The regional plant-protection service is about to tender for a folding six-rotor drone that sprays crops and can also spread granules. Their two-person crews treat terraces and wet plots that a tractor can't reach. If we win, it's 300 aircraft a year. They'll measure every bidder against the same sheet, so I'd rather report a miss than hide one.

Each flight carries 10 L (10 kg) of liquid and lasts ten minutes, and the whole tank has to go out in that time. With granules they want 10 kg a minute, and the crew must be able to change over in the field. Power comes from two of their own battery packs: six cells, 22.2 V, 17 Ah, about 2 kg each. We can fit whatever lead ends we like. The aircraft runs at 44.4 V and may draw 3.8 kW hovering with a full tank. Without packs, but with the spreading gear on, it should weigh 11.2 kg. Folded, it has to stand in a van space 700 by 700 mm and 800 mm high, and the crew folds it by hand without tools. It works in rain and in its own spray. A bad landing, 3 g on only two feet, mustn't leave anything bent.

The tender's ceiling means parts and labour have to stay under about 3,500 dollars, without packs and hand-held radio. We're a machining and assembly shop. We can't lay up or cut carbon fibre, and at these numbers I won't pay for moulds or dies with moving cores, so any tool we order has to be a plain two-half one.

---

**What the aircraft must lift and survive**

The brief adds up to 11.2 + 10 + 4 = 25.2 kg at take-off. My pieces come to about 12.9 kg, an estimate still to be weighed, so I size for 26.9 kg. That is 264 N, or 44 N per rotor. A landing at 3 g on two feet puts 26.9 × 9.81 × 3 / 2 = 396 N on each.

**Decisions**

1. **Rotors of 610 mm on a 1,300 mm circle.** Hover power falls as the rotor grows. The rotors draw 85.4 A at 44.4 V, or 3.79 kW. Rotors of 500 mm would need about 610/500 times as much, 4.6 kW, which the brief rules out. Neighbouring motors stand 650 apart, which leaves 40 mm between discs. Each motor gives 1.4 N·m continuously against about 1.25 in loaded hover. At full throttle six rotors lift 6 × 106 = 636 N, 2.4 times the weight.

2. **Arms that fold down.**
   - Folded level by 120°, to lie along the body, the motors would still span 825 mm, and each tube would run into the next hinge.
   - Folded up, the arms would reach about 900 mm above the ground.
   - Folded down on pins 215 mm from the centre, they stay within 622 mm. They swing 94°, a little past plumb, so their weight holds them in.
   - The price is that the pods hang 75 mm below the feet. The crew lifts the aircraft to fold it and parks it on its pods.

3. **A hinge whose stops carry the thrust.** The fold pin lies 21.4 mm below the tube's axis and two stop screws 13 mm above it. Full thrust gives 106 × 435 / 34.4 = 1,340 N on the pair. The latch only has to keep the joint shut. Its bowed link acts as a spring and holds 500 N, and the lever's toe lies 1.5 mm past centre. Root, socket, link and lever are milled 7075-T6.

4. **Arm tubes of 6061-T6, 30 mm with a 1 mm wall.** At 106 N the stress where the tube leaves its socket is 106 × 373 / 639 = 62 MPa, against a yield of 240. This is stock tube, sawn and drilled, which suits the price.

5. **A flat body of two 7075-T6 plates, 44 mm apart.** The plates take each arm's moment as a push and a pull, about 1,050 N at full thrust. Landing is worse: I estimate 240 MPa in the bottom plate beside the leg sockets, with local peaks near 455, against about 500 at yield. Phenolic laminate breaks at about 100 MPa, and we can't work carbon. Solid 3 mm plates are too heavy, so both are pocketed from below to 0.8 mm floors and 1.2 mm ribs, and keep 3 mm at the fastenings. The walls, hatch, tray and pump plate carry little and are phenolic laminate.

6. **Legs and cradle in one frame.** Bent 18 × 2.5 mm legs are tied by four rails, which carry the tank. A foot stands 136 mm outside its leg's upper part, so a bad landing bends the leg with 396 × 136 = 53.9 N·m. At the rail's bolt hole that is about 217 MPa, against a yield of 240. A 2 mm wall would see about 245 there, and the leg might stay slightly bent. Sleeves keep the bolts from crushing the tubes. The rail plugs are bonded 23 mm deep, and those in the cross rails are also pinned by the long rails' sleeves.

7. **A rotation-moulded polyethylene tank.** A blow mould costs too much for 300 a year. The main block holds 264 × 224 × 154 mm = 9.1 L, and the funnel, front and filler spout bring it past 10 L. One 44 mm outlet takes either a spray cap or the spreader. The unused cap is parked on a threaded rest, still on its hose.

8. **Spinning cups below the side rotors.** Fine pressure nozzles need a stronger pump and clog sooner. Here a 1.5 mm orifice meters 0.75 L/min at 0.4 bar, so a bank changes the two sides' shares little. A 60 mm cup at 9,000 rpm has a rim speed of 28 m/s and makes the drops. The rods swing up inboard for stowing.

9. **A spreader with a gate and a vaned disc.** A servo turns a butterfly flap in the throat. Two 26 mm holes feed a 170 mm disc, whose gear motor gives 0.22 N·m against about 0.16 needed. The housing, guard and disc are ASA from two-half moulds. The cover has openings on several sides, which would need moving cores, so it is printed in PA12.

10. **Packs that can't be plugged in wrongly.** The two packs are in series through four keyed terminals. Each pack has one pin and one socket, and the red and black housings differ in size. A pre-charge contact limits the inrush to 9 A. Full throttle draws about 314 A for seconds, and the terminals take 350 A for 30 s. The rotors' circuit has no fuse, because a blown one would drop the aircraft.

11. **Leads that survive folding.** Each arm's loom passes through the hinge in a split rubber bush and lies coiled in the tube, with 45 mm of slack where the fold takes 35. The 12 V regulator's fins stand in the air below the floor: 11.5 W at 0.5 W/K warm it by 23 K.

**How the main families are made**

- Plates and flat laminate pieces: cut on the router. Cutter radii set the inside corners.
- Hinge parts, hubs and rod joints: milled. The hubs and rod joints are then anodised.
- Motor pods, 1,800 of each half a year: die-cast A380, parted on the tube's axis, with draft on walls and fins. Screw holes are drilled afterwards.
- Blades, 1,800 of each hand: moulded PA6-GF30, with eyes reamed for bronze bushes.
- Pins, leg and mast sockets, tank necks and caps: turned. Legs: bent tube. Hatch seal and regulator gasket: die-cut.
- Bought: motors, speed controllers, pump, servo, electronics, fittings, straps and standard screws.

**Order of assembly**

1. Bond the plugs into the rails, then bolt rails and legs together. Add the pump plate, stays, pump and flow meter.
2. Weld both necks to the tank and lower it into the cradle.
3. Build up the bottom plate with hinge roots, leg sockets, board and modules. Set it on the legs.
4. Stand the walls in their slots, seal them and close the top plate. Add the masts.
5. Build each arm, pass its loom through the root, pin it, fit the latch and set the stop screws.
6. Clip the looms and close the hatch.
7. Fit the rods, hoses, spray cap and spreader. The propellers go on last.

For service, six screws open the hatch. An arm comes off after its loom is unplugged and freed from its clip and bush, its latch opened and one clipped pin drawn. On a side arm the hose and atomiser lead are freed too.

**Check against the brief**

- 10 L and 10 kg: met for liquid. The block's 9.1 L, the front's 0.6 and the funnel's 0.8 make 10.5 L before the spout is counted.
- Tank emptied in one flight: met on paper. Two cups pass 1.5 L/min, so it takes 6.7 minutes.
- Ten minutes: to be tested. 17 Ah at 85 A lasts 12 minutes at full weight, but only with the packs run flat. Ten minutes at that draw take 14.2 Ah, and less as the tank empties; the reserve this leaves must be worked out before release.
- 44.4 V: met, by two 22.2 V packs in series. 3.8 kW in hover: to be tested with liquid, just missed on paper with granules. The rotors alone take 3.79 kW on paper, and pump and atomisers add about 0.13 kW, so the limit would be missed, at about 3.9 kW, if it sprayed with a full tank and the spreader on. But the spreader, about 0.8 kg, is off then. That leaves 26.1 kg, and 3.79 × (26.1 / 26.9)^1.5 + 0.13 = 3.75 kW. With granules the spreader is on and its disc takes 0.03 kW: 3.79 + 0.03 = 3.82 kW. This stays open: either weight comes out, or the service allows a load a little under 10 kg; how much less is set once the aircraft has been weighed.
- 11.2 kg: missed by about 1.7 kg, at 12.9 kg. The rotors can lift it, but it costs power and flying time. I know no cheap way to take out 1.7 kg: can you enter that weight on the service's sheet, or shall I work out a lighter, dearer aircraft? The model that follows is the heavier one.
- Van space of 700 × 700 × 800 mm: met, at about 622 × 615 × 716 mm with blade holders on and masts up.
- Folding without tools: met, but the aircraft must be lifted. A latch opens with 500 × 1.5 / 36 = 21 N at its lever's tail, plus friction.
- Granules at 10 kg/min: to be tested; I expect 13 at most. The spout is shallow, so a standing aircraft takes only about 2.6 L. To fill it, the crew stows the blades and tips it forward on its front feet and pods.
- Changeover in the field: met. It takes one union nut, the parked cap and a plug. A cable tie holds the aircraft's half of that plug to the rail; round the other half it would keep the spreader tied on by its lead.
- Rain and spray: to be tested. The rotor motors are the least protected: their order must call for coated windings and sealed bearings. The hinge parts, still bare 7075 in the model, must be anodised.
- 3 g on two feet: to be tested. That the legs hold isn't shown: about 217 MPa at the bolt hole, against a yield of 240, leaves out the peak at the hole's edge. The plate beside the leg sockets has as little in hand, with peaks near 455 MPa against about 500, and those are an estimate. Both places need a detailed stress calculation before release, and a thicker leg wall or plate if they yield.
- 3,500 dollars: not costed; parts and labour have to be added up before you bid. Stock tube, the rotation-moulded tank, two-half tools and the printed cover serve it.
- No carbon, and only two-half tools: met as drawn. Pods, blades, tank and the spreader's ASA pieces each come out of two halves, and side holes are drilled.

design.py (build123d, millimetres) builds the pieces and their assembly, and ends with product, the parts list, where each made piece names the folder of its shop programs. Its other words: bodies: what moves as one, the first standing still; joins: how the copies of a body hold; joints: a tree, each at 0 in the pose drawn; stops: copies that meet at the end of a range; cables: drawn only; order: each copy with the way it comes from, and how far; show: about six seconds of the product at work; beside: lies by the product; carries: the load of its use; yearly: how many are made in a year; spec: the ratings, loads, sizes and flows of such a product; drives: what moves each axis; tools: tool points with their payload; balances: it walks, flies, swims or balances. Part 1 of 4:

FILE: design.py
"""Folding 10 L spray hexacopter with two spinning-cup atomisers and a granule spreader."""
import functools
import math

from build123d import *


# ---- Layout: side arms along X, filler at +Y
MOTOR_R = 650
ARM_Z = 435
ARM_ANGLES = [60 * k for k in range(6)]
WALL_ANGLES = [a + 30 for a in ARM_ANGLES]
SIDE_ARMS = [0, 3]
M3_CLEAR, M4_CLEAR = 3.4, 4.5

PLATE_T, BODY_GAP, DECK_Z = 3, 44, 455
TOP_Z = DECK_Z - PLATE_T
FLOOR_Z = TOP_Z - BODY_GAP
BELLY_Z = FLOOR_Z - PLATE_T
BODY_FLAT, CORNER_R, CORNER_W = 192, 207, 60
WALL_R, WALL_T, WALL_L = 183, 2, 163
TAB_AT, TAB_L, TAB_PLAY = 29.5, 27, 0.2
WALL_HOLE_D, ANTENNA_HOLE, LAMP_HOLE = 10, (58, 9), (-22, 0)  # the leads' plugs pass these holes
LAMP_NOTCH = (34, 4)
SPACER_R = 178
OPENING_D = 226
HATCH_D, HATCH_T, HATCH_SCREW_R, PRESS_NUT_HOLE = 252, 4, 119.5, 4.2
SEAL_T, SEAL_SQUEEZE = 1, 0.2  # a whole sheet under the hatch; the straps run above it, in grooves that drain at the rim
GROOVE_W, GROOVE_DEPTH, DRAIN_W = 27, 1.5, 4
HATCH_TOP = DECK_Z + SEAL_T - SEAL_SQUEEZE + HATCH_T
STRAP_Y, STRAP_W, STRAP_T = (-60, 40), 20, 1.4
STRAP_SLOT_X, STRAP_SLOT_L = 86, 25
WALL_SEAL_T, WALL_SEAL_W = 1.2, 3  # a bead of sealant runs round the inside of each wall and fills the gaps at the hinge roots
TERMINAL_X, TERMINAL_Y, TERMINAL_D = (-43, -21.5, 21.5, 43), 146, 12
BULLET_D, MINUS_SHROUD, PLUS_SHROUD = 8, (14, 14), (15.5, 15.5)  # across and high; a lead's housing fits its own colour only
GROMMETS, GROMMET_HOLE = [(-139, -103), (139, 103)], 14
FLOOR_DRAINS = [(-55, -170), (55, -170), (0, 165)]
AERIALS, AERIAL_HOLE, AERIAL_L = [(-158, 50), (158, 50)], 6.2, 70  # the radio's, under the belly
POCKET_FLOOR, POCKET_R, POCKET_FLAT, RIB_W, RIB_PITCH = 0.8, 2.2, 180.5, 1.2, 25
ROOT_LAND_R, ROOT_LAND_W, ROOT_RELIEF, ROOT_RELIEF_R = 157, 42, (42, 20), 181
DECK_RIBS, BELLY_RIBS, SIDE_RIBS, LAND_L = 5, 7, 7, 100  # lands of this length run out into the rim
SCREW_BOSS_D, POST_BOSS_D, GROMMET_BOSS_D, HATCH_BOSS_D, OPENING_RIM, TERMINAL_LAND_W = 9, 11, 40, 20, 3, 22
BELLY_RIB_PITCH, PAD_LAND_W, LEG_LAND_Y, STAY_LAND, REGULATOR_LAND_Y = 21, 15, 100, 9, -135

# ---- Arm hinge; its origin is where the tube's axis meets the back of the socket's flange
HINGE_R, HINGE_W = 221, 40
ROOT_L, ROOT_POCKET_W, ROOT_BORE = 62, 22, 21
ROOT_WALL, ROOT_FORK_L = 18, HINGE_R - CORNER_R  # the pocket ends between the plates and the fork outside them, so the bush is the only way in
ROOT_RECESS_AT, ROOT_RECESS = (-8, -3), (8.4, 24, 2.5)
ROOT_TOP, ROOT_BOTTOM = TOP_Z - ARM_Z, FLOOR_Z - ARM_Z
ROOT_SCREW_R, ROOT_SCREW_Y, ROOT_THREAD = (164, 184, 202), 14.5, 9
FOLD_PIN, LINK_PIN, PIN_D, PIN_PLAY = (-6, -21.4), (-7, 24), 5, 0.04
EAR_R, LUG_R, SIDE_PLAY = 5, 5.5, 0.2
ROOT_FORK_TOP = FOLD_PIN[1] + LUG_R + 0.5
FLANGE_T, LIP_Z, LIP_W = 6, 28.5, 22
STOP_SCREWS, STOP_GAP = [(-16, 13), (16, 13)], 0.3  # they bear the thrust, have a nylon locking patch, and are set 80 degrees past first touch
SOCKET_L, SOCKET_D, SOCKET_RIB, SOCKET_FLOOR, SOCKET_BORE = 56, 36, 19.5, 8, 24
KEEL_W, KEEL_Z = 15, FOLD_PIN[1] - LUG_R
CLAMP_SCREW_X, CLAMP_SCREW_Z, KEY_SCREW_X = (21, 48), -22, 29
SLIT_W, SAW_D, SAW_AT = 1.5, 40, (29, -33)
LINK_SPAN, LINK_EYE, LINK_T, LINK_HEEL = 27, 4.5, 10, 5
LINK_BOW = 6  # the link's bow is the latch's spring: 0.2 mm open at 500 N when shut, 0.3 mm and 230 MPa over dead centre
WAVE_SEAT_D, WAVE_SEAT = 10.2, 0.4  # a wave washer brakes each of the link's pivots, so nothing shakes open without the preload
LEVER_PIN = (LINK_PIN[0] + LINK_SPAN, LINK_PIN[1])
LEVER_W, TOE_R, TOE_FLOOR, PAST_CENTRE = 22, 2.5, 17, 1.5
LEVER_FOOT_X, LEVER_FOOT_W = (31, 35.5), 6  # stands on the socket, so that a press on the tail can't lift the toe
TOE = (FLANGE_T + TOE_R - LEVER_PIN[0], PAST_CENTRE)
CLIP_GROOVE_D, CLIP_T = 4, 0.7
# Folded arms reach below the feet and the aircraft is parked on its pods; they hang past plumb, so its weight holds them on their stops
FOLD, LINK_SWING, LEVER_SWING = 94, 64, 28

# ---- Arm tube and motor pod; the pod's origin is on the motor's axis
TUBE_D, TUBE_WALL, KEY_HOLE = 30, 1, 3.1
POD_R, POD_TOP, POD_BOTTOM, POD_WALL, DRAFT = 36, 20, 22, 2.5, 2.5
CLAMP_X0, CLAMP_X1, CLAMP_R, CLAMP_W, CLAMP_GAP = -96, -54, 18, 51, 0.3
POD_SCREWS = [(x, y) for x in (-90, -82) for y in (-21.5, 21.5)]
POD_PAD_H, POD_KEY_X = 7, -68
FIN_X, FIN_T, FIN_H = [-74 + 4.5 * k for k in range(8)], 2, 15.5
FIN_SHOULDER, FIN_EDGE_H, FIN_DRAFT = 14, 8, 2
SHORT_FIN_X, SHORT_FIN_W, NECK_RIB_W = [-92 + 4.5 * k for k in range(4)], 32, 20  # between the clamp's screws, and across the neck
NOSE_X, NOSE_W, LAMP_W, LAMP_H, LAMP_SET_BACK = 53, 46, 32, 11, 1.5
NOSE_SCREWS = [(31, -17), (31, 17)]
MOTOR_SCREWS = [(x, y) for x in (-11.3, 11.3) for y in (-11.3, 11.3)]
PHASE_HOLE, PHASE_HOLE_D, POD_LEAD_HOLE, LEAD_HOLE_D = (-24, 0), 10, (-27, 10), 5
POD_PLUG_AT, POD_PLUG = (-40, -16, -35), (10, 26)
TUBE_R0, TUBE_R1 = HINGE_R + SOCKET_FLOOR, MOTOR_R + CLAMP_X1

# ---- Motor and folding propeller; heights are above the tube's axis
MOTOR_D, MOTOR_TOP, STATOR_D, STATOR_Z, STATOR_H, SHAFT_D = 71, 47.5, 62, 26.5, 15, 10
BEARING_Z = (22.5, 36.5)
HUB_L, HUB_W, HUB_FOOT, HUB_BAR, HUB_POST = 70, 17, 4, 4.7, 11.2
HUB_SCREWS = [(x, y) for x in (-7, 7) for y in (-12, 12)]
CAP_SCREW_X, CAP_T, CAP_RIB, CAP_WAIST = 11.5, 3, 2, 14
BLADE_PIN_X, BLADE_ROOT_T, BLADE_ROOT_R, BLADE_EDGE = 26, 8, 10.5, 0.8  # 2100 N at top speed: 22 MPa beside the eye, 67 at its edge
BLADE_NECK_T, BLADE_BOSS_D = 6.5, 14  # the root is thinner round the eye's boss
BLADE_PIN_D, BUSH_D, PIN_SEAT, BLADE_WASHER_T = 6, 8, 3.6, 1  # each blade has a bush, whose pin stands in blind seats of hub and cap
BAR_Z = MOTOR_TOP + HUB_FOOT + HUB_BAR
BLADE_Z = BAR_Z + BLADE_WASHER_T + BLADE_ROOT_T / 2
CAP_Z = BAR_Z + HUB_POST
# from the pin: x, leading edge (y, z), trailing edge (y, z), thickness, camber
BLADE_ROWS = [(5, 6, 0.3, -6, -0.3, 3, 0), (12, 12.5, 1.5, -12.5, -1.2, 3.2, 0), (20, 16, 3, -21, -3.5, 3.5, 0.2),
              (31, 17.5, 4.5, -29, -6, 3.9, 0.7), (47, 18, 5.5, -33.5, -8, 4.2, 1.4), (70, 17.5, 6, -34, -8, 4.2, 1.8),
              (100, 16.5, 6.5, -32, -6.2, 4, 1.8), (130, 15, 6.6, -29, -3.7, 3.7, 1.7), (160, 13.5, 6.5, -26, -1.2, 3.4, 1.5),
              (190, 12, 6.2, -22.7, 0.5, 3.1, 1.3), (220, 10.7, 6, -19.5, 1.6, 2.8, 1.1), (245, 9.6, 5.7, -16.6, 2.3, 2.5, 0.9),
              (262, 8.7, 5.5, -14.4, 2.7, 2.2, 0.8), (272, 7.7, 5.3, -12.6, 2.9, 2, 0.7), (277, 5.7, 5, -10.4, 3.1, 1.8, 0.6),
              (279, 3, 4.6, -7.5, 3.3, 1.6, 0.4)]
ROTOR_ANGLES = [92, 149, 28, 87, 151, 23]
BLADE_SWING, BLADE_STOWED = 101, 88
DAMPER_T, SHIM_T = 2, 0.5  # a soft rubber washer, squeezed to 1.7, presses a PTFE shim on each root: 70 N and 0.1 N m, twice the blade's weight's moment

# ---- Foam holder for a pair of stowed blades, about the arm tube's axis, and strap for a stowed spray rod
HOLDER_W, HOLDER_T, HOLDER_TOP, HOLDER_FOOT, HOLDER_R, HOLDER_CHAMFER = 86, 15, 88, -20, 10, (14, 26)
HOLDER_BORE, HOLDER_MOUTH, HOLDER_NOTCH_ANGLES = TUBE_D - 1, (24, 32), (20, 65, 115, 160)
HOLDER_SLOT_X, HOLDER_SLOT_Z, HOLDER_SLOT, HOLDER_CUT, HOLDER_CUT_PITCH = 19, BLADE_Z + 4, (30, 3.2), (3.2, 12), 7
ROD_STRAP_W, ROD_STRAP_T = 25, 1.5
KIT_Y = 300  # they come off before flight, and lie on the ground behind the aircraft

# ---- Spray rod and atomiser
FORK_PAD_Z, FORK_BASE, FORK_GAP, FORK_EAR, FORK_SCREW_Y = -25, 3, 8.6, 4, 13
ROD_PIN, TONGUE_T, ROD_EYE = (-11, -38), 7.8, 6
ROD_SEAT_D, ROD_SEAT, FORK_LEAD_IN = 9.2, 0.4, 0.5  # the friction washers lie in the tongue
PIVOT_GRIP = FORK_GAP + 2 * (FORK_EAR + 0.8)  # the locknut sets the rod's friction: 500 N give 0.85 N m, three times its weight's moment
ROD_D, ROD_WALL, ROD_TOP, CAN_DROP, CAN_SOCKET = 16, 1.5, -18, 206, 12
ROD_LEAD_AT = 36
CAN_H, CAN_BORE, CAN_CEILING, CAN_RIM_D, CAN_FLOOR_T = 38, 43, 15, 56, 3
CAN_SCREW_R, CAN_SCREW_ANGLES = 24.7, (30, 150, 270)
FEED_AT, FEED_D, FEED_TOP, FEED_END = (0, 18), 5, 4, -47
ORIFICE_D, BARB_L, BARB_SOCKET = 1.5, 14, 6  # 0.4 bar at 0.75 L/min, so both atomisers get their share in a bank
CUP_TOP, CUP_H, CUP_D, CUP_TIP_D, CUP_FLOOR = -42, 22, 60, 30, 3
CUP_SQUARE = 4.25  # drives the cup, by which the shaft is held while its nut is turned
SPINNER_SCREWS = [(-8, 0), (8, 0)]

# ---- Antenna masts
MAST_R, MAST_D, MAST_CROSS_T, MAST_SOCKET_H, MAST_SEAT_H, ANTENNA_Z = ROOT_SCREW_R[1], 6, 3, 29, 12, 624
MAST_GRIP, SEAT_GRIP = 14, 9
MAST_Z = DECK_Z + MAST_CROSS_T + MAST_SOCKET_H - MAST_GRIP
MAST_L = ANTENNA_Z - MAST_SEAT_H + SEAT_GRIP - MAST_Z

# ---- Legs and cradle
LEG_X, LEG_Y, LEG_D = 123, 128, 18
LEG_WALL, RAIL_WALL = 2.5, 1.5  # the legs' thicker wall makes up for their bolt holes
LEG_TOP, KNEE_Z, KNEE_R, KNEE_ANGLE, SPLAY, FOOT_R = BELLY_Z - 3, 138, 72, 47, 35, 11
LEG_SOCKET_H, LEG_SOCKET_D, LEG_FLANGE_D, LEG_FLANGE_T, LEG_SCREW_R, LEG_KEY_Z = 24, 22.5, 37, 5, 15, 395
LEG_COLLAR_D, LEG_COLLAR_H, LEG_SCREW_ANGLES = 26, 14, (75, 180, 285)
SLEEVE_D, SLEEVE_HOLE = 6, 6.1  # sleeves keep the bolts from crushing legs and rails
KNEE_TANGENT = KNEE_R * math.tan(math.radians(KNEE_ANGLE / 2))
THIGH = LEG_TOP - KNEE_Z - KNEE_TANGENT
SHIN = (KNEE_Z - FOOT_R) / math.cos(math.radians(KNEE_ANGLE)) - KNEE_TANGENT
RAIL_Z, LONG_RAIL_X, STAY_X, STAY_D = 228, 98, 64, 10
SADDLE_T, PLUG_HEAD, PLUG_L = 2, 2, 25
PLUG_THREAD, PLUG_BORE, PLUG_HOLE = 8, 12.5, 6.6  # a plug is hollow behind its thread, and in a cross rail the long rail's sleeve pins it
RAIL_SHORT = LEG_D / 2 + SADDLE_T + PLUG_HEAD
STAY_L = BELLY_Z - RAIL_Z - LEG_D / 2

# ---- Tank; its origin is the middle of its floor
TANK_Z, TANK_W, TANK_L, TANK_H, TANK_WALL = RAIL_Z + LEG_D / 2, 270, 230, 160, 3
TANK_FRONT, TANK_FRONT_W, TANK_EDGE_R = -134, 220, 13
FILLER_Y, SPOUT_W, SPOUT_H, SPOUT_LIP = 275, 106, 151, 112
FILLER_D, FILLER_PITCH, FILLER_TOP = 84, 3, 173
FILLER_BORE, NECK_STEP, NECK_FLANGE = 72, 3, 1.5
OUTLET_Y, OUTLET_D, OUTLET_PITCH, OUTLET_END = -58, 60, 2, -76
OUTLET_BORE, FUNNEL_H, FUNNEL_D = 44, 58, 72  # the funnel's walls fall 35 degrees or more
LID_D, LID_H, LID_T, LID_FLUTES, GASKET_T = 96, 24, 3, 16, 1
PAD_X, PAD_SIZE = 95, (20, 180, 12)  # foam, squeezed to 8 between tank and belly

# ---- The tank's outlet takes the spreader or the spray cap, never both; their heights are from the end of its neck
OUTLET_Z = TANK_Z + OUTLET_END
UNION_D, UNION_TOP, UNION_LIP, UNION_FLUTES = 70, 12, 4, 12
THROAT_D, THROAT_FLANGE_D, THROAT_FLANGE_T = 51, 57, 6
KEY_R, KEY_PIN_D, KEY_DEPTH = 25.5, 3, 4  # a pin in the neck's end keeps the spreader in front, however tight the nut
SPRAY_CAP_D, SPRAY_CAP_TOP, SPRAY_CAP_END, OUTLET_GASKET_T, OUTLET_GASKET_SEAT = 68, 13, -24, 2, -1.6
REST_AT, REST_H, REST_THREAD, REST_STEM_D, REST_SCREW_X = (50, 56), 34, 14, 22, 6  # the cap is parked here, on its hose, while the spreader is on

# ---- Spreader
SPREADER_Y, SPREADER_Z, SPREADER_D, SPREADER_H, SPREADER_WALL, SPREADER_TOP, SPREADER_DRAFT = -115, 120, 176, 47, 2.5, 3, 0.6
INLET_Y = OUTLET_Y - SPREADER_Y
DROP_AT, DROP_D = (24, 28), 26  # two troughs feed the disc near its middle, 13 kg/min at most
TROUGH_BEADS = [((5, 22), (10.5, 19.5)), ((19, 12), (16.5, 14.5))]  # fill the creases between troughs and well, from top to foot
VANE_ASIDE = 13  # the vanes lean forward, which centres a fan of 160 degrees on the line of flight
WELL_D, WELL_DEPTH, DISC_MOTOR_D, DISC_MOTOR_L = 38, 44, 36, 69
COVER_T, COVER_H, HOOD_W, COLLAR_D, HOOD_LEAD_HOLE = 3, 29, 43, 58, (8, 6)
COVER_SCREWS = [(s * x, y) for s in (-1, 1) for x, y in ((24, -19), (30, 73))]
COLLAR_SCREW_R, COLLAR_SCREW_Z, COLLAR_SCREW_ANGLES = 32, 24, (90, 210, 330)  # their tips stand in holes of the throat
THROAT_L = OUTLET_Z - SPREADER_Z - COVER_T
GATE_Z, FLAP_D, FLAP_T, FLAP_SCREWS = 16, OUTLET_BORE - 0.5, 1.5, [(-11, 0), (11, 0)]  # a butterfly flap with no seal
SPINDLE_D, SPINDLE_END, SPINDLE_NECK, SPINDLE_HEAD, SPINDLE_HEAD_D, GATE_SLOT_W, GATE_SLOT_DEPTH = 8, -28, 30, 36, 15, 4, 3.5
DISC_MOTOR_SCREWS = [(-14, 0), (14, 0)]
SERVO_X, SERVO_WALL, SERVO_SCREWS = 47.5, 7, [(x, z) for x in (-14, 34) for z in (-5, 5)]
DISC_Z, DISC_D, DISC_T, VANES = 53, 170, 2.5, 6
DISC_SHAFT_D, DISC_SHAFT_FLAT, DISC_HUB_D, DISC_HUB_H, DISC_THREAD = 8, 3, 14, 16, 10  # the disc rests on a washer that is screwed to the shaft's end
GUARD_Z, GUARD_RIM, GUARD_SCREW_Z = 42, 8, (-10, -34)

# ---- Pump and its plate
PUMP_PLATE_Z, PUMP_Y, PUMP_Z, PUMP_PORT_X = RAIL_Z - LEG_D / 2 - PLATE_T, 135, 182, -20
PUMP_FEET = [(x, PUMP_Y + y) for x in (28, 78) for y in (-31, 31)]
PUMP_NUT_HOLE, PUMP_MOUNT_H, METER_EAR_T, CHECK_VALVE_L = 5.4, 10, 3.5, 26  # pump and meter are screwed on from below
METER_AT, METER_SCREW_X = (-66, 108, PUMP_PLATE_Z - 13), 17

# ---- Electronics between the plates
BOARD_FLAT, BOARD_T, BOARD_LIFT, TRAY_LIFT, TRAY_T = 72, 2.4, 7, 14, 2
BOARD_POSTS = [(x, y) for x in (-42, 42) for y in (-25, 25)]
BOARD_Z = FLOOR_Z + BOARD_LIFT
TRAY_Z = BOARD_Z + BOARD_T + TRAY_LIFT
PACK_PADS, LUG_L, LUG_T, AUX_SOCKETS = [(-11.5, 58), (11.5, 58)], 24, 2, [(0, -67), (57, 33), (-57, 33)]
STUD_BLOCK, STUD_BLOCK_H, STUD_L, STUD_WASHER_T = 13, 5, 13, 1.5  # press-fit power terminals: the lug is clamped on brass, and the pins hold the nut's torque
STUD_PINS, STUD_PIN_HOLE = [(2.54 * i, 2.54 * j) for i in range(-2, 3) for j in range(-2, 3)], 1.5
CONTROLLER_SIZE, END_SOCKETS, SIDE_SOCKETS = (72, 44, 16), (-11, 0, 11), (-22, -11, 0, 11, 22)
MODULE_R = 128
# The regulator's fins reach through the floor into the air ahead of the tank: 0.5 W/K at 2 m/s, so its 11.5 W warm it by 23 K
REGULATOR_Y, REGULATOR_SIZE, REGULATOR_WINDOW, REGULATOR_SCREW_AT = -153, (90, 42, 15), (70, 30, 3), (40, 12)
REGULATOR_FINS, REGULATOR_FIN_PITCH, REGULATOR_FIN_T, REGULATOR_FIN_DROP = 17, 4, 1.5, 9

# ---- Hoses and leads
HOSE_D, TIE_W, TIE_T = 8, 3.6, 1
ARM_TIES, ROD_TIES, MAST_TIES, ARM_HOSE_ANGLE, ANTENNA_LEAD_D, ANTENNA_LEAD_R = (297, 507), (350, 315), (570, 520), -49, 3.5, 4.9
LEG_TIE_Z, LEAD_TIE_Z, LEAD_D, PUMP_LEAD_ANGLE = 320, 265, 5, -50
RAIL_TIE_X, SPREADER_PLUG, PLUG_TIE_AT = (-68, -42, 38), (10, 14), 5.2  # this tie holds the aircraft's half of the plug, so that the spreader's half comes free
LOOM_D, PHASE_LOOM_D, PACK_LEAD_D = 10, 8.5, 8.5
ARM_HOSE_R, ROD_HOSE_R, LEG_HOSE_R, LEG_LEAD_R, SPREADER_PLUG_R = (
    (a + b) / 2 + 0.1 for a, b in ((TUBE_D, HOSE_D), (ROD_D, HOSE_D), (LEG_D, HOSE_D), (LEG_D, LEAD_D), (LEG_D, SPREADER_PLUG[0])))
CLIP_R, CLIP_ASIDE, CLIP_W, CLIP_BAND, CLIP_POST_H = 103, -11.5, 10, 1.6, 10  # a clip anchors each loom, so that no pull reaches its plugs
CLIP_Z = BELLY_Z + CLIP_POST_H
LOOM_Z = CLIP_Z + CLIP_BAND + LOOM_D / 2
COIL_R, COIL_PITCH, COIL_TURNS, COIL_OPENS = 8.9, 92, 3.5, 5  # the service loop is a coil in the arm's tube: 45 mm of slack, of which the fold takes 35
SPRAY_LEAD_D, SPRAY_LEAD_R, BUSH_GRIP, BUSH_SQUEEZE, TUBE_BUSH_L = 3, 7.8, 10, 0.9, 4  # split bushes seal and hold the leads at both ends of each arm

LOW = (Align.CENTER, Align.CENTER, Align.MIN)
HIGH = (Align.CENTER, Align.CENTER, Align.MAX)


def polar(r, angle, across=0):
    c, s = math.cos(math.radians(angle)), math.sin(math.radians(angle))
    return (r * c - across * s, r * s + across * c)


def level(z):
    return Plane.XY.offset(z)


def flank(y):
    """The XZ plane at y; its normal is -Y."""
    return Plane.XZ.offset(-y)


def circles(plane, points, d):
    with BuildSketch(plane) as sketch:
        with Locations(*points):
            Circle(d / 2)
    return sketch.sketch


def outline(plane, points):
    turning = sum(a[0] * b[1] - a[1] * b[0] for a, b in zip(points, [*points[1:], points[0]]))
    with BuildSketch(plane) as sketch:
        Polygon(*(points if turning > 0 else points[::-1]), align=None)
    return sketch.sketch


def pad(plane, at, w, h, r):
    with BuildSketch(plane) as sketch:
        with Locations(at):
            RectangleRounded(w, h, r)
    return sketch.sketch


def pear(plane, r, far_r, apart):
    """Round a circle at the origin and another on +X."""
    angle = math.degrees(math.acos((r - far_r) / apart))
    a, b, c = (polar(r, t) for t in (angle, 180, -angle))
    e, f, g = (Vector(apart, 0) + polar(far_r, t) for t in (-angle, 0, angle))
    with BuildSketch(plane) as sketch:
        with BuildLine():
            ThreePointArc(a, b, c)
            Line(c, e)
            ThreePointArc(e, f, g)
            Line(g, a)
        make_face()
    return sketch.sketch


def corners(sketch, points):
    return [sketch.vertices().sort_by_distance((*p, 0))[0] for p in points]


ROOT_SCREWS = [polar(r, a, y) for a in ARM_ANGLES for r in ROOT_SCREW_R for y in (-ROOT_SCREW_Y, ROOT_SCREW_Y)]
MAST_SCREWS = [(x, y) for x in (MAST_R, -MAST_R) for y in (-ROOT_SCREW_Y, ROOT_SCREW_Y)]
SPACERS = [polar(SPACER_R, a) for a in WALL_ANGLES]
HATCH_SCREWS = [polar(HATCH_SCREW_R, a) for a in ARM_ANGLES]
LEGS = [(LEG_X, LEG_Y, SPLAY), (-LEG_X, -LEG_Y, 180 + SPLAY), (-LEG_X, LEG_Y, 180 - SPLAY), (LEG_X, -LEG_Y, -SPLAY)]
LEG_SCREWS = [(x + polar(LEG_SCREW_R, a + b)[0], y + polar(LEG_SCREW_R, a + b)[1]) for x, y, a in LEGS for b in LEG_SCREW_ANGLES]
STAYS = [(-STAY_X, LEG_Y), (STAY_X, LEG_Y)]
CAN_SCREWS = [polar(CAN_SCREW_R, a) for a in CAN_SCREW_ANGLES]
FORK_SCREWS = [(ROD_PIN[0], -FORK_SCREW_Y), (ROD_PIN[0], FORK_SCREW_Y)]
METER_SCREWS = [(METER_AT[0] + x, METER_AT[1]) for x in (-METER_SCREW_X, METER_SCREW_X)]
CLIP_POSTS = [polar(CLIP_R, a, CLIP_ASIDE) for a in ARM_ANGLES]
REGULATOR_HOLES = [(s * REGULATOR_SCREW_AT[0], t * REGULATOR_SCREW_AT[1]) for s in (-1, 1) for t in (-1, 1)]
REGULATOR_SCREWS = [(x, REGULATOR_Y + y) for x, y in REGULATOR_HOLES]
REST_SCREWS = [(REST_AT[0] + x, REST_AT[1]) for x in (-REST_SCREW_X, REST_SCREW_X)]


# ================================================================ Body
@functools.cache
def body_outline():
    with BuildSketch() as plan:
        RegularPolygon(BODY_FLAT, 6, major_radius=False)
        RegularPolygon(CORNER_R, 6, major_radius=False, rotation=30, mode=Mode.INTERSECT)
        with PolarLocations(CORNER_R - 10, 6):
            Rectangle(20, CORNER_W)
        fillet(plan.vertices(), 1.5)
        with PolarLocations(WALL_R, 6, WALL_ANGLES[0]):
            with Locations((0, -TAB_AT), (0, TAB_AT)):
                SlotCenterToCenter(TAB_L + TAB_PLAY, WALL_T + TAB_PLAY, rotation=90, mode=Mode.SUBTRACT)
        with Locations(*ROOT_SCREWS, *SPACERS):
            Circle(M3_CLEAR / 2, mode=Mode.SUBTRACT)
    return plan.sketch


def plate_pockets(lands):
    """All between the walls that isn't a land or a rib, and a relief between each hinge root's rows of screws."""
    with BuildSketch() as pockets:
        RegularPolygon(POCKET_FLAT, 6, major_radius=False)
        add(lands, mode=Mode.SUBTRACT)
        with PolarLocations(ROOT_LAND_R, 6):
            Rectangle(LAND_L, ROOT_LAND_W, align=(Align.MIN, Align.CENTER), mode=Mode.SUBTRACT)
        with Locations(*SPACERS):
            Circle(SCREW_BOSS_D / 2, mode=Mode.SUBTRACT)
        with PolarLocations(ROOT_RELIEF_R, 6):
            Rectangle(*ROOT_RELIEF)
        fillet(pockets.vertices(), POCKET_R)
    return pockets.sketch


def deck_lands():
    with BuildSketch() as lands:
        Circle(OPENING_D / 2 + OPENING_RIM)
        with PolarLocations(0, 6):
            Rectangle(ROOT_LAND_R, RIB_W, align=(Align.MIN, Align.CENTER))
        with PolarLocations(POCKET_FLAT, 6, WALL_ANGLES[0]):
            with GridLocations(0, RIB_PITCH, 1, DECK_RIBS):
                Rectangle(LAND_L, RIB_W, align=(Align.MAX, Align.CENTER))
        with Locations(*HATCH_SCREWS):
            Circle(HATCH_BOSS_D / 2)
        with Locations((0, TERMINAL_Y)):
            SlotCenterToCenter(2 * TERMINAL_X[-1], TERMINAL_LAND_W)
    return lands.sketch


def belly_lands():
    with BuildSketch() as lands:
        with GridLocations(BELLY_RIB_PITCH, 0, BELLY_RIBS, 1):
            Rectangle(RIB_W, 2 * POCKET_FLAT)
        with Locations(*[(0, y) for y in (-LEG_LAND_Y, -RIB_PITCH, RIB_PITCH, LEG_LAND_Y)]):
            Rectangle(2 * PAD_X, RIB_W)
        with Locations((PAD_X, 0)):
            Rectangle(PAD_LAND_W, 2 * POCKET_FLAT)  # for the tank's pad
            with GridLocations(0, RIB_PITCH, 1, SIDE_RIBS):
                Rectangle(LAND_L, RIB_W, align=(Align.MIN, Align.CENTER))
        with Locations((ROOT_LAND_R, 0)):
            Rectangle(LAND_L, 2 * RIB_PITCH, align=(Align.MIN, Align.CENTER))
        with Locations((PAD_X, LEG_LAND_Y), Pos(PAD_X, -LEG_LAND_Y) * Rot(0, 0, -90), (STAY_X - STAY_LAND, LEG_Y - STAY_LAND)):
            Rectangle(LAND_L, LAND_L, align=Align.MIN)  # joins each leg and stay to its hinge root
        mirror(about=Plane.YZ)
        with Locations((0, REGULATOR_LAND_Y)):
            Rectangle(2 * PAD_X, LAND_L, align=(Align.CENTER, Align.MAX))
        for points, d in ((BOARD_POSTS + FLOOR_DRAINS, SCREW_BOSS_D), (CLIP_POSTS + AERIALS, POST_BOSS_D), (GROMMETS, GROMMET_BOSS_D)):
            add(circles(Plane.XY, points, d))
    return lands.sketch


def make_top_plate():
    with BuildPart() as plate:
        extrude(body_outline(), PLATE_T)
        extrude(plate_pockets(deck_lands()), PLATE_T - POCKET_FLOOR, mode=Mode.SUBTRACT)
        Hole(OPENING_D / 2)
        with Locations(*HATCH_SCREWS):
            Hole(PRESS_NUT_HOLE / 2)
        with Locations(*[(x, TERMINAL_Y) for x in TERMINAL_X]):
            Hole(TERMINAL_D / 2 + 0.15)
        extrude(pad(Plane.XY, (0, BODY_FLAT), LAMP_NOTCH[0], 2 * LAMP_NOTCH[1], 3.5), PLATE_T, mode=Mode.SUBTRACT)
    return plate.part


def make_bottom_plate():
    with BuildPart() as plate:
        extrude(body_outline(), PLATE_T)
        extrude(plate_pockets(belly_lands()), PLATE_T - POCKET_FLOOR, mode=Mode.SUBTRACT)
        with Locations(*LEG_SCREWS, *BOARD_POSTS, *REGULATOR_SCREWS):
            Hole(M3_CLEAR / 2)
        with Locations(*CLIP_POSTS):
            Hole(PRESS_NUT_HOLE / 2)
        extrude(pad(Plane.XY, (0, REGULATOR_Y), *REGULATOR_WINDOW), PLATE_T, mode=Mode.SUBTRACT)
        with Locations(*STAYS, *FLOOR_DRAINS):
            Hole(M4_CLEAR / 2)
        with Locations(*AERIALS):
            Hole(AERIAL_HOLE / 2)
        with Locations(*GROMMETS):
            Hole(GROMMET_HOLE / 2)
    return plate.part


def make_side_wall(hole_at=None):
    with BuildPart() as wall:
        with BuildSketch() as side:
            Rectangle(WALL_L, BODY_GAP - TAB_PLAY)
            with Locations((-TAB_AT, 0), (TAB_AT, 0)):
                Rectangle(TAB_L, BODY_GAP + 2 * PLATE_T - TAB_PLAY)
            chamfer(side.vertices().group_by(Axis.Y)[0] + side.vertices().group_by(Axis.Y)[-1], 1)
            with GridLocations(2 * TAB_AT, BODY_GAP - TAB_PLAY, 2, 2):
                with Locations((-TAB_L / 2 - 1.1, 0), (TAB_L / 2 + 1.1, 0)):
                    Circle(1.1, mode=Mode.SUBTRACT)  # reliefs, so that the shoulders seat
        extrude(amount=WALL_T)
        if hole_at:
            with Locations(hole_at):
                Hole(WALL_HOLE_D / 2)
    return wall.part


def make_antenna_wall():
    return make_side_wall(ANTENNA_HOLE)


def make_lamp_wall():
    return make_side_wall(LAMP_HOLE)


def make_hatch():
    """Drawn upside down."""
    with BuildPart() as hatch:
        with BuildSketch():
            Circle(HATCH_D / 2)
            with Locations(*[(x, y) for x in (-STRAP_SLOT_X, STRAP_SLOT_X) for y in STRAP_Y]):
                SlotOverall(STRAP_SLOT_L, 4, rotation=90, mode=Mode.SUBTRACT)
            with Locations(*[(0, y) for y in STRAP_Y]):
                RectangleRounded(5, STRAP_SLOT_L, 2, mode=Mode.SUBTRACT)
        extrude(amount=HATCH_T)
        with BuildSketch(level(HATCH_T)):
            with Locations(*[(0, y) for y in STRAP_Y]):
                RectangleRounded(2 * STRAP_SLOT_X + 7, GROOVE_W, 3.2)
                Rectangle(HATCH_D, DRAIN_W)
        extrude(amount=-GROOVE_DEPTH, mode=Mode.SUBTRACT)
        with Locations(*HATCH_SCREWS):
            Hole(M3_CLEAR / 2)
    return hatch.part


def make_hatch_seal():  # self-adhesive sheet
    with BuildPart() as seal:
        Cylinder(HATCH_D / 2, SEAL_T, align=LOW)
        with Locations(*HATCH_SCREWS):
            Hole(M3_CLEAR / 2)
    return seal.part


def make_regulator_gasket():  # self-adhesive
    with BuildPart() as gasket:
        extrude(pad(Plane.XY, (0, 0), *REGULATOR_SIZE[:2], 3), SEAL_T)
        extrude(pad(Plane.XY, (0, 0), *REGULATOR_WINDOW), SEAL_T, mode=Mode.SUBTRACT)
        with Locations(*REGULATOR_HOLES):
            Hole(M3_CLEAR / 2)
    return gasket.part


def make_controller_tray():
    with BuildPart() as tray:
        extrude(pad(Plane.XY, (0, 0), 96, 62, 6), TRAY_T)
        with Locations(*BOARD_POSTS):
            Hole(M3_CLEAR / 2)
    return tray.part


def make_distribution_board():
    with BuildPart() as board:
        with BuildSketch():
            RegularPolygon(BOARD_FLAT, 6, major_radius=False, rotation=30)
        extrude(amount=BOARD_T)
        with Locations(*BOARD_POSTS):
            Hole(1.6)
        with Locations(*PACK_PADS):
            with Locations(*STUD_PINS):
                Hole(STUD_PIN_HOLE / 2)
    return board.part


# ================================================================ Arm hinge
def make_hinge_root():
    with BuildPart() as root:
        with BuildSketch(Plane.XZ) as side:
            with Locations((-ROOT_L, ROOT_BOTTOM)):
                Rectangle(ROOT_L - STOP_GAP, BODY_GAP, align=Align.MIN)
            fillet(corners(side, [(0, ROOT_BOTTOM)]), 5.7)  # the flange swings round this corner
            with Locations((LINK_PIN[0], LINK_PIN[1] - EAR_R)):
                SlotCenterToCenter(2 * EAR_R, 2 * EAR_R, rotation=90)
            with Locations((-40, (ROOT_TOP + ROOT_BOTTOM) / 2)):
                RectangleRounded(30, 32, 5.5, mode=Mode.SUBTRACT)  # lightening window
            with Locations(FOLD_PIN, LINK_PIN):
                Circle(PIN_D / 2, mode=Mode.SUBTRACT)
        extrude(amount=HINGE_W / 2, both=True)
        extrude(pad(level(ROOT_TOP), (-ROOT_L - ROOT_WALL, 0), 2 * ROOT_L, ROOT_POCKET_W, 5.5), -BODY_GAP, mode=Mode.SUBTRACT)
        extrude(pad(level(ROOT_FORK_TOP), (0, 0), 2 * ROOT_FORK_L, ROOT_POCKET_W, 2.2), ROOT_BOTTOM - ROOT_FORK_TOP, mode=Mode.SUBTRACT)
        with Locations((LINK_PIN[0], 0, ROOT_TOP)):
            Box(3 * EAR_R, LINK_T + 2 * SIDE_PLAY, 15, align=LOW, mode=Mode.SUBTRACT)
        extrude(circles(Plane.YZ, [(0, 0)], ROOT_BORE), -ROOT_WALL - 6, mode=Mode.SUBTRACT)
        for side in (-1, 1):
            extrude(pad(flank(side * HINGE_W / 2), ROOT_RECESS_AT, *ROOT_RECESS[:2], 3.2), side * ROOT_RECESS[2], mode=Mode.SUBTRACT)
        screws = [(r - HINGE_R, y) for r in ROOT_SCREW_R for y in (-ROOT_SCREW_Y, ROOT_SCREW_Y)]
        extrude(circles(level(ROOT_TOP), screws, 3), -ROOT_THREAD, mode=Mode.SUBTRACT)
        extrude(circles(level(ROOT_BOTTOM), screws, 3), ROOT_THREAD, mode=Mode.SUBTRACT)
    return root.part


def make_arm_socket():
    r, half = SOCKET_D / 2, HINGE_W / 2
    with BuildPart() as socket:
        with BuildSketch(Plane.YZ) as barrel:
            Circle(r)
            with Locations((0, KEEL_Z / 2)):
                Rectangle(KEEL_W, -KEEL_Z)
            fillet(corners(barrel, [(-KEEL_W / 2, -16), (KEEL_W / 2, -16)]), 5.5)
            Polygon((-11, 14.2), (11, 14.2), (3.5, SOCKET_RIB), (-3.5, SOCKET_RIB), align=None)  # the latch lies on this rib
        extrude(amount=SOCKET_L)
        with BuildSketch(Plane.XZ):
            with Locations((FLANGE_T + 6.4, TOE_FLOOR + 4.2)):
                SlotOverall(12.8, 8.4)  # room for the lever's toe
            with Locations((sum(CLAMP_SCREW_X) / 2, -r - 10)):
                RectangleRounded(17, 20, 4.2)
        extrude(amount=half, both=True, mode=Mode.SUBTRACT)
        extrude(outline(Plane.YZ, [(-half, KEEL_Z), (half, KEEL_Z), (half, ROOT_TOP), (LIP_W / 2, LIP_Z), (-LIP_W / 2, LIP_Z), (-half, ROOT_TOP)]), FLANGE_T)
        with BuildSketch(Plane.XZ):
            with Locations(FOLD_PIN):
                Circle(LUG_R)
                Rectangle(-FOLD_PIN[0], 2 * LUG_R, align=(Align.MIN, Align.CENTER))
                Circle(PIN_D / 2, mode=Mode.SUBTRACT)
        extrude(amount=ROOT_POCKET_W / 2 - SIDE_PLAY, both=True)
        seat = TUBE_D / 2 + 0.05
        revolve(outline(Plane.XY, [(0, 0), (0, SOCKET_BORE / 2), (SOCKET_FLOOR, SOCKET_BORE / 2), (SOCKET_FLOOR, seat), (SOCKET_L - 0.5, seat), (SOCKET_L, seat + 0.5), (SOCKET_L, 0)]), Axis.X, mode=Mode.SUBTRACT)
        with BuildSketch(Plane.XZ):
            with Locations((SAW_AT[0] + SOCKET_L / 2, SAW_AT[1])):
                SlotCenterToCenter(SOCKET_L, SAW_D)
        extrude(amount=SLIT_W / 2, both=True, mode=Mode.SUBTRACT)
        screws = [(x, CLAMP_SCREW_Z) for x in CLAMP_SCREW_X]
        extrude(circles(Plane.XZ, screws, M3_CLEAR), half, mode=Mode.SUBTRACT)
        extrude(circles(Plane.XZ, screws, 3), -half, mode=Mode.SUBTRACT)
        extrude(circles(Plane.XZ, [(KEY_SCREW_X, 0)], 3), half, both=True, mode=Mode.SUBTRACT)
        extrude(circles(Plane.YZ, STOP_SCREWS, 4), FLANGE_T, mode=Mode.SUBTRACT)
    return socket.part

def make_latch_link():
    middle, outside = LINK_SPAN / 2, LINK_SPAN / 2 + LINK_EYE
    with BuildPart() as link:
        with BuildSketch() as side:
            with Locations((middle, 0)):
                Circle(outside)
                Circle(outside - LINK_BOW, mode=Mode.SUBTRACT)
            split(bisect_by=Plane.XZ, keep=Keep.BOTTOM)
            with Locations((0, 0), (LINK_SPAN, 0)):
                Circle(LINK_EYE)
            with Locations((-LINK_HEEL, 0)):
                Circle(2.5)  # the heel stops the open link on the root
            Polygon((-1.8, 4.12), (-LINK_HEEL - 1, 2.29), (-LINK_HEEL - 1, -2.29), (-1.8, -4.12), align=None)
            fillet(corners(side, [(-4.2, 3.1)]), 2.1)
            fillet(corners(side, [(2.2, 3.9), (LINK_SPAN - 2.2, 3.9)]), 4.2)
        extrude(amount=LINK_T / 2, both=True)
        with Locations((0, 0), (LINK_SPAN, 0)):
            Hole(PIN_D / 2)
        extrude(circles(level(LINK_T / 2), [(0, 0), (LINK_SPAN, 0)], WAVE_SEAT_D), -WAVE_SEAT, mode=Mode.SUBTRACT)
    return link.part


def make_latch_lever():
    """The toe bears behind the socket's lip just past the line of the pins, so load shuts the latch."""
    heel = SOCKET_RIB - LEVER_PIN[1]
    with BuildPart() as lever:
        with BuildSketch() as side:
            Polygon((TOE[0], TOE[1] - TOE_R), (0, heel + 0.3), (9, heel), (13, heel), (22, 4), (36, 9), (36, 12), (21, 11), (15, 5), (0, 4.5), (TOE[0], TOE[1] + TOE_R), align=None)
            fillet(corners(side, [(22, 4), (15, 5)]), 4.5)
            fillet(corners(side, [(36, 9), (36, 12), (21, 11), (13, heel)]), 1.2)
            with Locations(TOE):
                Circle(TOE_R)
        extrude(amount=LEVER_W / 2, both=True)
        with BuildSketch() as foot:
            near, far = LEVER_FOOT_X
            Polygon((near, heel), (far, heel), (far, 10), (24, 7), (24, 4.7), (near, 7.2), align=None)
            fillet(corners(foot, [(near, 7.2)]), 4.2)
        extrude(amount=LEVER_FOOT_W / 2, both=True)
        extrude(pad(Plane.XZ, (-0.25, 0), 16.5, LINK_T + 2 * SIDE_PLAY, 2.2), 10, both=True, mode=Mode.SUBTRACT)
        Hole(PIN_D / 2)
    return lever.part


def pin_profile(grip):
    r, groove, end = (PIN_D - PIN_PLAY) / 2, grip + SIDE_PLAY, grip + 2.6
    return [(0, -2), (3.5, -2), (4, -1.5), (4, 0), (r, 0), (r, groove), (CLIP_GROOVE_D / 2, groove), (CLIP_GROOVE_D / 2, groove + CLIP_T + 0.05),
            (r, groove + CLIP_T + 0.05), (r, end - 0.5), (r - 0.5, end), (0, end)]


def turned(profile):
    with BuildPart() as piece:
        revolve(outline(Plane.XZ, profile), Axis.Z)
    return piece.part


def make_hinge_pin():
    return turned(pin_profile(HINGE_W))


def make_lever_pin():
    return turned(pin_profile(LEVER_W))


def tube(d, wall, length):
    with BuildPart() as piece:
        Cylinder(d / 2, length, align=LOW)
        Hole(d / 2 - wall)
    return piece.part


def make_arm_tube():
    """Lies along Z; -X is up in the aircraft."""
    with BuildPart() as arm:
        add(tube(TUBE_D, TUBE_WALL, TUBE_R1 - TUBE_R0))
        extrude(circles(Plane.XZ, [(0, KEY_SCREW_X - SOCKET_FLOOR)], KEY_HOLE), TUBE_D, both=True, mode=Mode.SUBTRACT)
        extrude(circles(Plane.YZ, [(0, MOTOR_R + POD_KEY_X - TUBE_R0)], KEY_HOLE), -TUBE_D, mode=Mode.SUBTRACT)
    return arm.part


# ================================================================ Motor pod: two die castings, each drawn from its parting face up
def arch(x, half, high):
    with BuildSketch(Plane.YZ.offset(x)) as sketch:
        Ellipse(half, high)
        split(bisect_by=Plane.XZ, keep=Keep.BOTTOM)
    return sketch.sketch


def pod_form(height, brow, inset):
    """Drum, nose, neck and tube clamp; with an inset, the room inside. brow: the nose's height at its tip."""
    top, r, half = height - inset, POD_R - inset, NOSE_W / 2 - inset
    clamp = TUBE_D / 2 if inset else CLAMP_R
    with BuildPart() as form:
        with BuildSketch():
            with BuildLine():
                Polyline((NOSE_X - 5 - inset, half), (10, half + 7), (10, -half - 7), (NOSE_X - 5 - inset, -half))
                ThreePointArc((NOSE_X - 5 - inset, -half), (NOSE_X - inset, 0), (NOSE_X - 5 - inset, half))
            make_face()
        extrude(amount=top, taper=DRAFT)
        tip = brow - 1.15 * inset
        revolve(outline(Plane.XZ, [(NOSE_X + 2, tip - 1), (NOSE_X + 2, height + 1), (NOSE_X - 2 * (height + 1 - tip), height + 1)]), Axis.Z, mode=Mode.SUBTRACT)  # the brow is a cone
        with BuildSketch(Plane.XZ) as drum:
            lean = top * math.tan(math.radians(DRAFT))
            Polygon((0, 0), (r, 0), (r - lean, top), (0, top), align=None)
            fillet(corners(drum, [(r - lean, top)]), 1.2)
        revolve(axis=Axis.Z)
        loft([arch(CLAMP_X1, clamp, clamp), arch(-16, r - 5, top - 0.8)], ruled=True)
        extrude(arch(CLAMP_X1, clamp, clamp), CLAMP_X1 - CLAMP_X0 + (6 if inset else 0), dir=(-1, 0, 0))
    return form.part


def pod_outside(height, brow):
    side = [(CLAMP_W / 2, 0), (CLAMP_W / 2, FIN_EDGE_H), (FIN_SHOULDER, FIN_H)]
    with BuildPart() as fins:
        extrude(pad(level(2.5), [(x, 0) for x in FIN_X], FIN_T + 0.4, CLAMP_W - 1, 1), FIN_H, taper=FIN_DRAFT)
        extrude(outline(Plane.YZ, [*side, *[(-y, z) for y, z in side[::-1]]]), -CLAMP_X0, both=True, mode=Mode.INTERSECT)
    with BuildPart() as pod:
        add(pod_form(height, brow, 0))
        extrude(pad(Plane.XY, ((CLAMP_X0 + FIN_X[-1]) / 2 + 1, 0), FIN_X[-1] - CLAMP_X0 + 4, CLAMP_W, 3), 2.5, taper=DRAFT)
        extrude(pad(Plane.XY, ((POD_SCREWS[0][0] + POD_SCREWS[2][0]) / 2, 0), 17, CLAMP_W - 0.4, 3), POD_PAD_H, taper=DRAFT)
        add(fins.part)
        split(bisect_by=Plane((CLAMP_X0 + 1, 0, 0), z_dir=(1, 0, -math.tan(math.radians(DRAFT)))))
    return pod.part


def pod_room(height, brow):
    with BuildPart() as room:
        add(pod_form(height, brow, POD_WALL))
        extrude(circles(Plane.XY, NOSE_SCREWS, 6.4), height, taper=-1.5, mode=Mode.SUBTRACT)
    return room.part


@functools.cache
def pod_top_bodies():
    """The outside and the room of the upper casting. Its clamp stands clear of the lower one, so the screws squeeze the tube."""
    with BuildPart() as outside:
        add(pod_outside(POD_TOP, 7))
        extrude(circles(level(TUBE_D / 2 - 2), [(POD_KEY_X, 0)], 8), CLAMP_R + 2.5 - TUBE_D / 2, taper=DRAFT)
        extrude(pad(level(POD_PAD_H - 2), [(x, 0) for x in SHORT_FIN_X], FIN_T + 0.3, SHORT_FIN_W, 1), FIN_H - POD_PAD_H + 2, taper=FIN_DRAFT)
        extrude(pad(level(FIN_H - 1), [(x, 0) for x in FIN_X[-2:]], FIN_T + 0.2, NECK_RIB_W, 1), POD_TOP - FIN_H + 1, taper=DRAFT)
    with BuildPart() as room:
        add(pod_room(POD_TOP, 7))
        with Locations((CLAMP_X0 - 6, 0, 0)):
            Box(FIN_X[-1] - CLAMP_X0 + 10, CLAMP_W + 8, CLAMP_GAP, align=(Align.MIN, Align.CENTER, Align.MIN))
    return outside.part, room.part


@functools.cache
def pod_bottom_bodies():
    with BuildPart() as outside:
        add(pod_outside(POD_BOTTOM, 15))
        extrude(pad(level(POD_BOTTOM - 1), (ROD_PIN[0] + 2.5, 0), 28, 38, 4), -FORK_PAD_Z - POD_BOTTOM + 1, taper=DRAFT)
        extrude(pad(level(POD_BOTTOM - 1), [(x, 0) for x in (9.5, 14, 18.5, 23)], FIN_T + 0.3, 44, 1), 3.5, taper=DRAFT)  # cooling ribs
    with BuildPart() as room:
        add(pod_room(POD_BOTTOM, 15))
        extrude(pad(Plane.XY, (NOSE_X - 2, 0), 14, LAMP_W + 1.2, 1), LAMP_H, taper=DRAFT)  # the lamp's window
    return outside.part, room.part


def make_pod_top():
    outside, room = pod_top_bodies()
    with BuildPart() as pod:
        add(outside)
        add(room, mode=Mode.SUBTRACT)
        with Locations(*POD_SCREWS, *MOTOR_SCREWS):
            Hole(M3_CLEAR / 2)
        with Locations((POD_KEY_X, 0)):
            Hole(1.5)
        with Locations(PHASE_HOLE):
            Hole(PHASE_HOLE_D / 2)
        extrude(circles(Plane.XY, NOSE_SCREWS, 3), 12, mode=Mode.SUBTRACT)
    return pod.part


def make_pod_bottom():
    """Drawn upside down."""
    outside, room = pod_bottom_bodies()
    with BuildPart() as pod:
        add(outside)
        add(room, mode=Mode.SUBTRACT)
        with Locations(*POD_SCREWS, *FORK_SCREWS):
            Hole(1.5)
        with Locations(*NOSE_SCREWS):
            Hole(M3_CLEAR / 2)
        with Locations(POD_LEAD_HOLE):
            Hole(LEAD_HOLE_D / 2)
    return pod.part


# ================================================================ Folding propeller
def make_hub():
    bar = HUB_FOOT + HUB_BAR
    with BuildPart() as hub:
        extrude(pad(Plane.XY, (0, 0), 23, 33, 4.5), HUB_FOOT)
        with BuildSketch(level(HUB_FOOT)):
            SlotOverall(HUB_L, HUB_W)
        extrude(amount=HUB_BAR)
        extrude(pad(level(bar), (0, 0), 2 * (BLADE_PIN_X - BLADE_ROOT_R - 0.6), 10, 2), HUB_POST)  # also the blades' stop
        with Locations(*HUB_SCREWS):
            Hole(M3_CLEAR / 2)
        extrude(circles(level(bar), [(-BLADE_PIN_X, 0), (BLADE_PIN_X, 0)], BLADE_PIN_D + 0.05), -PIN_SEAT, mode=Mode.SUBTRACT)
        extrude(circles(level(bar + HUB_POST), [(-CAP_SCREW_X, 0), (CAP_SCREW_X, 0)], 3), -9.5, mode=Mode.SUBTRACT)
        Hole(SHAFT_D / 2 + 0.025, 2.5)  # pilot on the motor's shaft
    return hub.part


def make_hub_cap():
    with BuildPart() as cap:
        with BuildSketch() as plan:
            Rectangle(2 * BLADE_PIN_X, CAP_WAIST)
            with GridLocations(2 * BLADE_PIN_X, 0, 2, 1):
                Circle(BLADE_ROOT_R)
            fillet(plan.vertices().filter_by(lambda v: abs(v.X) < BLADE_PIN_X and abs(v.Y) > 1), 12)
        extrude(amount=CAP_T)
        with BuildSketch(level(CAP_T)):
            SlotOverall(HUB_L - 7, HUB_W - 7)
        extrude(amount=CAP_RIB)
        with GridLocations(2 * CAP_SCREW_X, 0, 2, 1):
            Hole(M3_CLEAR / 2)
        with GridLocations(2 * BLADE_PIN_X, 0, 2, 1):
            Hole(BLADE_PIN_D / 2 + 0.025, PIN_SEAT)
        Hole(2.5)
    return cap.part


def camber_line(row):
    """Points (y, z, half thickness) from the leading to the trailing edge."""
    x, y0, z0, y1, z1, thick, camber = row
    return [(y0 + (y1 - y0) * s, z0 + (z1 - z0) * s + 4 * camber * s * (1 - s), (BLADE_EDGE + (thick - BLADE_EDGE) * full) / 2)
            for s, full in ((0, 0), (0.08, 0.5), (0.3, 1), (0.55, 0.85), (0.8, 0.43), (1, 0))]


def aerofoil(row):
    with BuildSketch(Plane.YZ.offset(row[0])) as section:
        with BuildLine():
            back, face = (Spline(*[(y, z + side * t) for y, z, t in camber_line(row)]) for side in (1, -1))
            Line(back @ 0, face @ 0)
            Line(back @ 1, face @ 1)
        make_face()
    return section.sketch


@functools.cache
def blade_root():
    r, half = BLADE_ROOT_R, BLADE_NECK_T / 2
    with BuildPart() as root:
        with BuildSketch():
            with BuildLine():
                ThreePointArc((0, r), (-r, 0), (0, -r))
                TangentArc((0, -r), (36, -1.5), tangent=(1, 0))
                Line((36, -1.5), (36, 1.5))
                TangentArc((0, r), (36, 1.5), tangent=(1, 0))
            make_face()
        extrude(amount=half, both=True, taper=1.5)
        extrude(outline(Plane.XZ, [(-r, -half), (8, -half), (36, -0.5), (36, 2.5), (8, half), (-r, half)]), r, both=True, mode=Mode.INTERSECT)
        extrude(circles(Plane.XY, [(0, 0)], BLADE_BOSS_D + 0.2), BLADE_ROOT_T / 2, both=True, taper=1.5)
    return root.part


@functools.cache
def make_ccw_blade(eye=BUSH_D - 0.02):
    with BuildPart() as blade:
        loft([aerofoil(row) for row in BLADE_ROWS])
        add(blade_root())
        Hole(eye / 2, BLADE_ROOT_T)
    return blade.part


def make_cw_blade(eye=BUSH_D - 0.02):
    with BuildPart() as blade:
        add(mirror(make_ccw_blade(eye), Plane.XZ, mode=Mode.PRIVATE))
    return blade.part


def make_blade_holder():
    """Snaps on the arm's tube and slides out over the tips of the stowed blades."""
    half, (wide, tall), (throat, mouth) = HOLDER_W / 2, HOLDER_CHAMFER, HOLDER_MOUTH
    side = [(half - wide, HOLDER_FOOT), (half, HOLDER_FOOT + tall), (half, HOLDER_TOP)]
    with BuildPart() as holder:
        with BuildSketch() as face:
            Polygon(*side, *[(-x, y) for x, y in side[::-1]], align=None)
            fillet(face.vertices(), HOLDER_R)
            Circle(HOLDER_BORE / 2, mode=Mode.SUBTRACT)
            Polygon((-mouth / 2, HOLDER_FOOT), (mouth / 2, HOLDER_FOOT), (throat / 2, -8), (-throat / 2, -8), align=None, mode=Mode.SUBTRACT)
            for angle in HOLDER_NOTCH_ANGLES:
                with Locations(polar(TUBE_D / 2 + 1, angle)):
                    SlotOverall(12, 4, rotation=angle, mode=Mode.SUBTRACT)
            with Locations((-HOLDER_SLOT_X, HOLDER_SLOT_Z), (HOLDER_SLOT_X, HOLDER_SLOT_Z)):
                SlotOverall(*HOLDER_SLOT, mode=Mode.SUBTRACT)
                with GridLocations(HOLDER_CUT_PITCH, 0, 4, 1):
                    SlotOverall(*HOLDER_CUT[::-1], rotation=90, mode=Mode.SUBTRACT)  # the teeth between these cuts grip the blade
        extrude(amount=HOLDER_T)
    return holder.part


# ================================================================ Spray rod and atomiser
FORK_DROP = FORK_PAD_Z - FORK_BASE - ROD_PIN[1]


def make_rod_fork():
    with BuildPart() as fork:
        with BuildSketch(Plane.XZ):
            Circle(ROD_EYE)
            Rectangle(2 * ROD_EYE, FORK_DROP, align=(Align.CENTER, Align.MIN))
            Circle(2.05, mode=Mode.SUBTRACT)
        extrude(amount=FORK_GAP / 2 + FORK_EAR, both=True)
        Box(3 * ROD_EYE, FORK_GAP, 3 * FORK_DROP, mode=Mode.SUBTRACT)
        mouth = FORK_GAP / 2 + FORK_LEAD_IN
        extrude(outline(Plane.YZ, [(-mouth, -ROD_EYE), (mouth, -ROD_EYE), (0, mouth - ROD_EYE)]), ROD_EYE, both=True, mode=Mode.SUBTRACT)
        extrude(pad(level(FORK_DROP), (2.5, 0), 27, 36, 4), FORK_BASE)
        extrude(circles(level(FORK_DROP), [(0, y) for _, y in FORK_SCREWS], M3_CLEAR), FORK_BASE, mode=Mode.SUBTRACT)
    return fork.part


def make_rod_knuckle():
    """Its top meets the fork with the rod down, its heel with the rod stowed."""
    x = -ROD_PIN[0]
    with BuildPart() as knuckle:
        with BuildSketch(Plane.XZ):
            Polygon((-FORK_DROP, -4), (-FORK_DROP, -9), (-4, -14), (x + 9.5, -14), (x + 9.5, 5), (x + 4.5, FORK_DROP), (5, FORK_DROP), (-4.5, 4.5), align=None)
            Circle(2.05, mode=Mode.SUBTRACT)
        extrude(amount=TONGUE_T / 2, both=True)
        for side in (-1, 1):
            extrude(circles(flank(side * TONGUE_T / 2), [(0, 0)], ROD_SEAT_D), side * ROD_SEAT, mode=Mode.SUBTRACT)
        extrude(circles(level(-14), [(x, 0)], ROD_D + 2), ROD_TOP + 14)
        extrude(circles(level(ROD_TOP), [(x, 0)], ROD_D - 2 * ROD_WALL - 0.1), -18)
    return knuckle.part


ROD_L = CAN_DROP + CAN_SOCKET + ROD_TOP


def make_spray_rod():
    with BuildPart() as rod:
        add(tube(ROD_D, ROD_WALL, ROD_L))
        extrude(circles(Plane.YZ, [(0, ROD_L - ROD_LEAD_AT)], LEAD_HOLE_D), -ROD_D, mode=Mode.SUBTRACT)
    return rod.part


CAN_PROFILE = [(ROD_D / 2 + 0.55, 0), (10.5, 0), (10.5, -3), (24, -13), (24, -25), (CAN_RIM_D / 2, -29), (CAN_RIM_D / 2, -CAN_H), (CAN_BORE / 2, -CAN_H),
               (CAN_BORE / 2, -CAN_CEILING), (6, -CAN_CEILING), (6, -CAN_SOCKET), (ROD_D / 2 + 0.05, -CAN_SOCKET), (ROD_D / 2 + 0.05, -0.5)]
CUP_PROFILE = [(2.05, -CUP_H), (CUP_TIP_D / 2, -CUP_H), (CUP_D / 2, -1), (CUP_D / 2, 0), (CUP_D / 2 - 0.6, 0), (CUP_TIP_D / 2 + 0.6, CUP_FLOOR - CUP_H), (2.05, CUP_FLOOR - CUP_H)]


def make_atomiser_can():
    with BuildPart() as can:
        revolve(outline(Plane.XZ, CAN_PROFILE), Axis.Z)
        extrude(circles(level(-CAN_H), CAN_SCREWS, 3), 7, mode=Mode.SUBTRACT)
        extrude(circles(level(-CAN_CEILING), [FEED_AT], FEED_D + 0.1), CAN_CEILING, mode=Mode.SUBTRACT)
    return can.part


def make_atomiser_floor():
    with BuildPart() as floor:
        Cylinder(CAN_RIM_D / 2, CAN_FLOOR_T, align=LOW)
        Hole(3.25)
        with Locations(*CAN_SCREWS, *SPINNER_SCREWS):
            Hole(M3_CLEAR / 2)
        with Locations(FEED_AT):
            Hole(FEED_D / 2 + 0.15)
    return floor.part


def make_atomiser_cup():
    with BuildPart() as cup:
        revolve(outline(Plane.XZ, CUP_PROFILE), Axis.Z)
        Box(CUP_SQUARE, CUP_SQUARE, CUP_H, align=HIGH, mode=Mode.SUBTRACT)
    return cup.part


def make_feed_tube():
    return tube(FEED_D, 0.5, FEED_TOP - FEED_END)


BARB_PROFILE = [(2.3, BARB_L), (3.1, 9), (2.6, 9), (2.6, 3), (4, 3), (4, -BARB_SOCKET), (FEED_D / 2 + 0.05, -BARB_SOCKET), (FEED_D / 2 + 0.05, 0),
                (ORIFICE_D / 2, 0), (ORIFICE_D / 2, 3), (1.5, 3), (1.5, BARB_L)]


def make_metering_barb():  # for hose of 5 mm bore
    return turned(BARB_PROFILE)
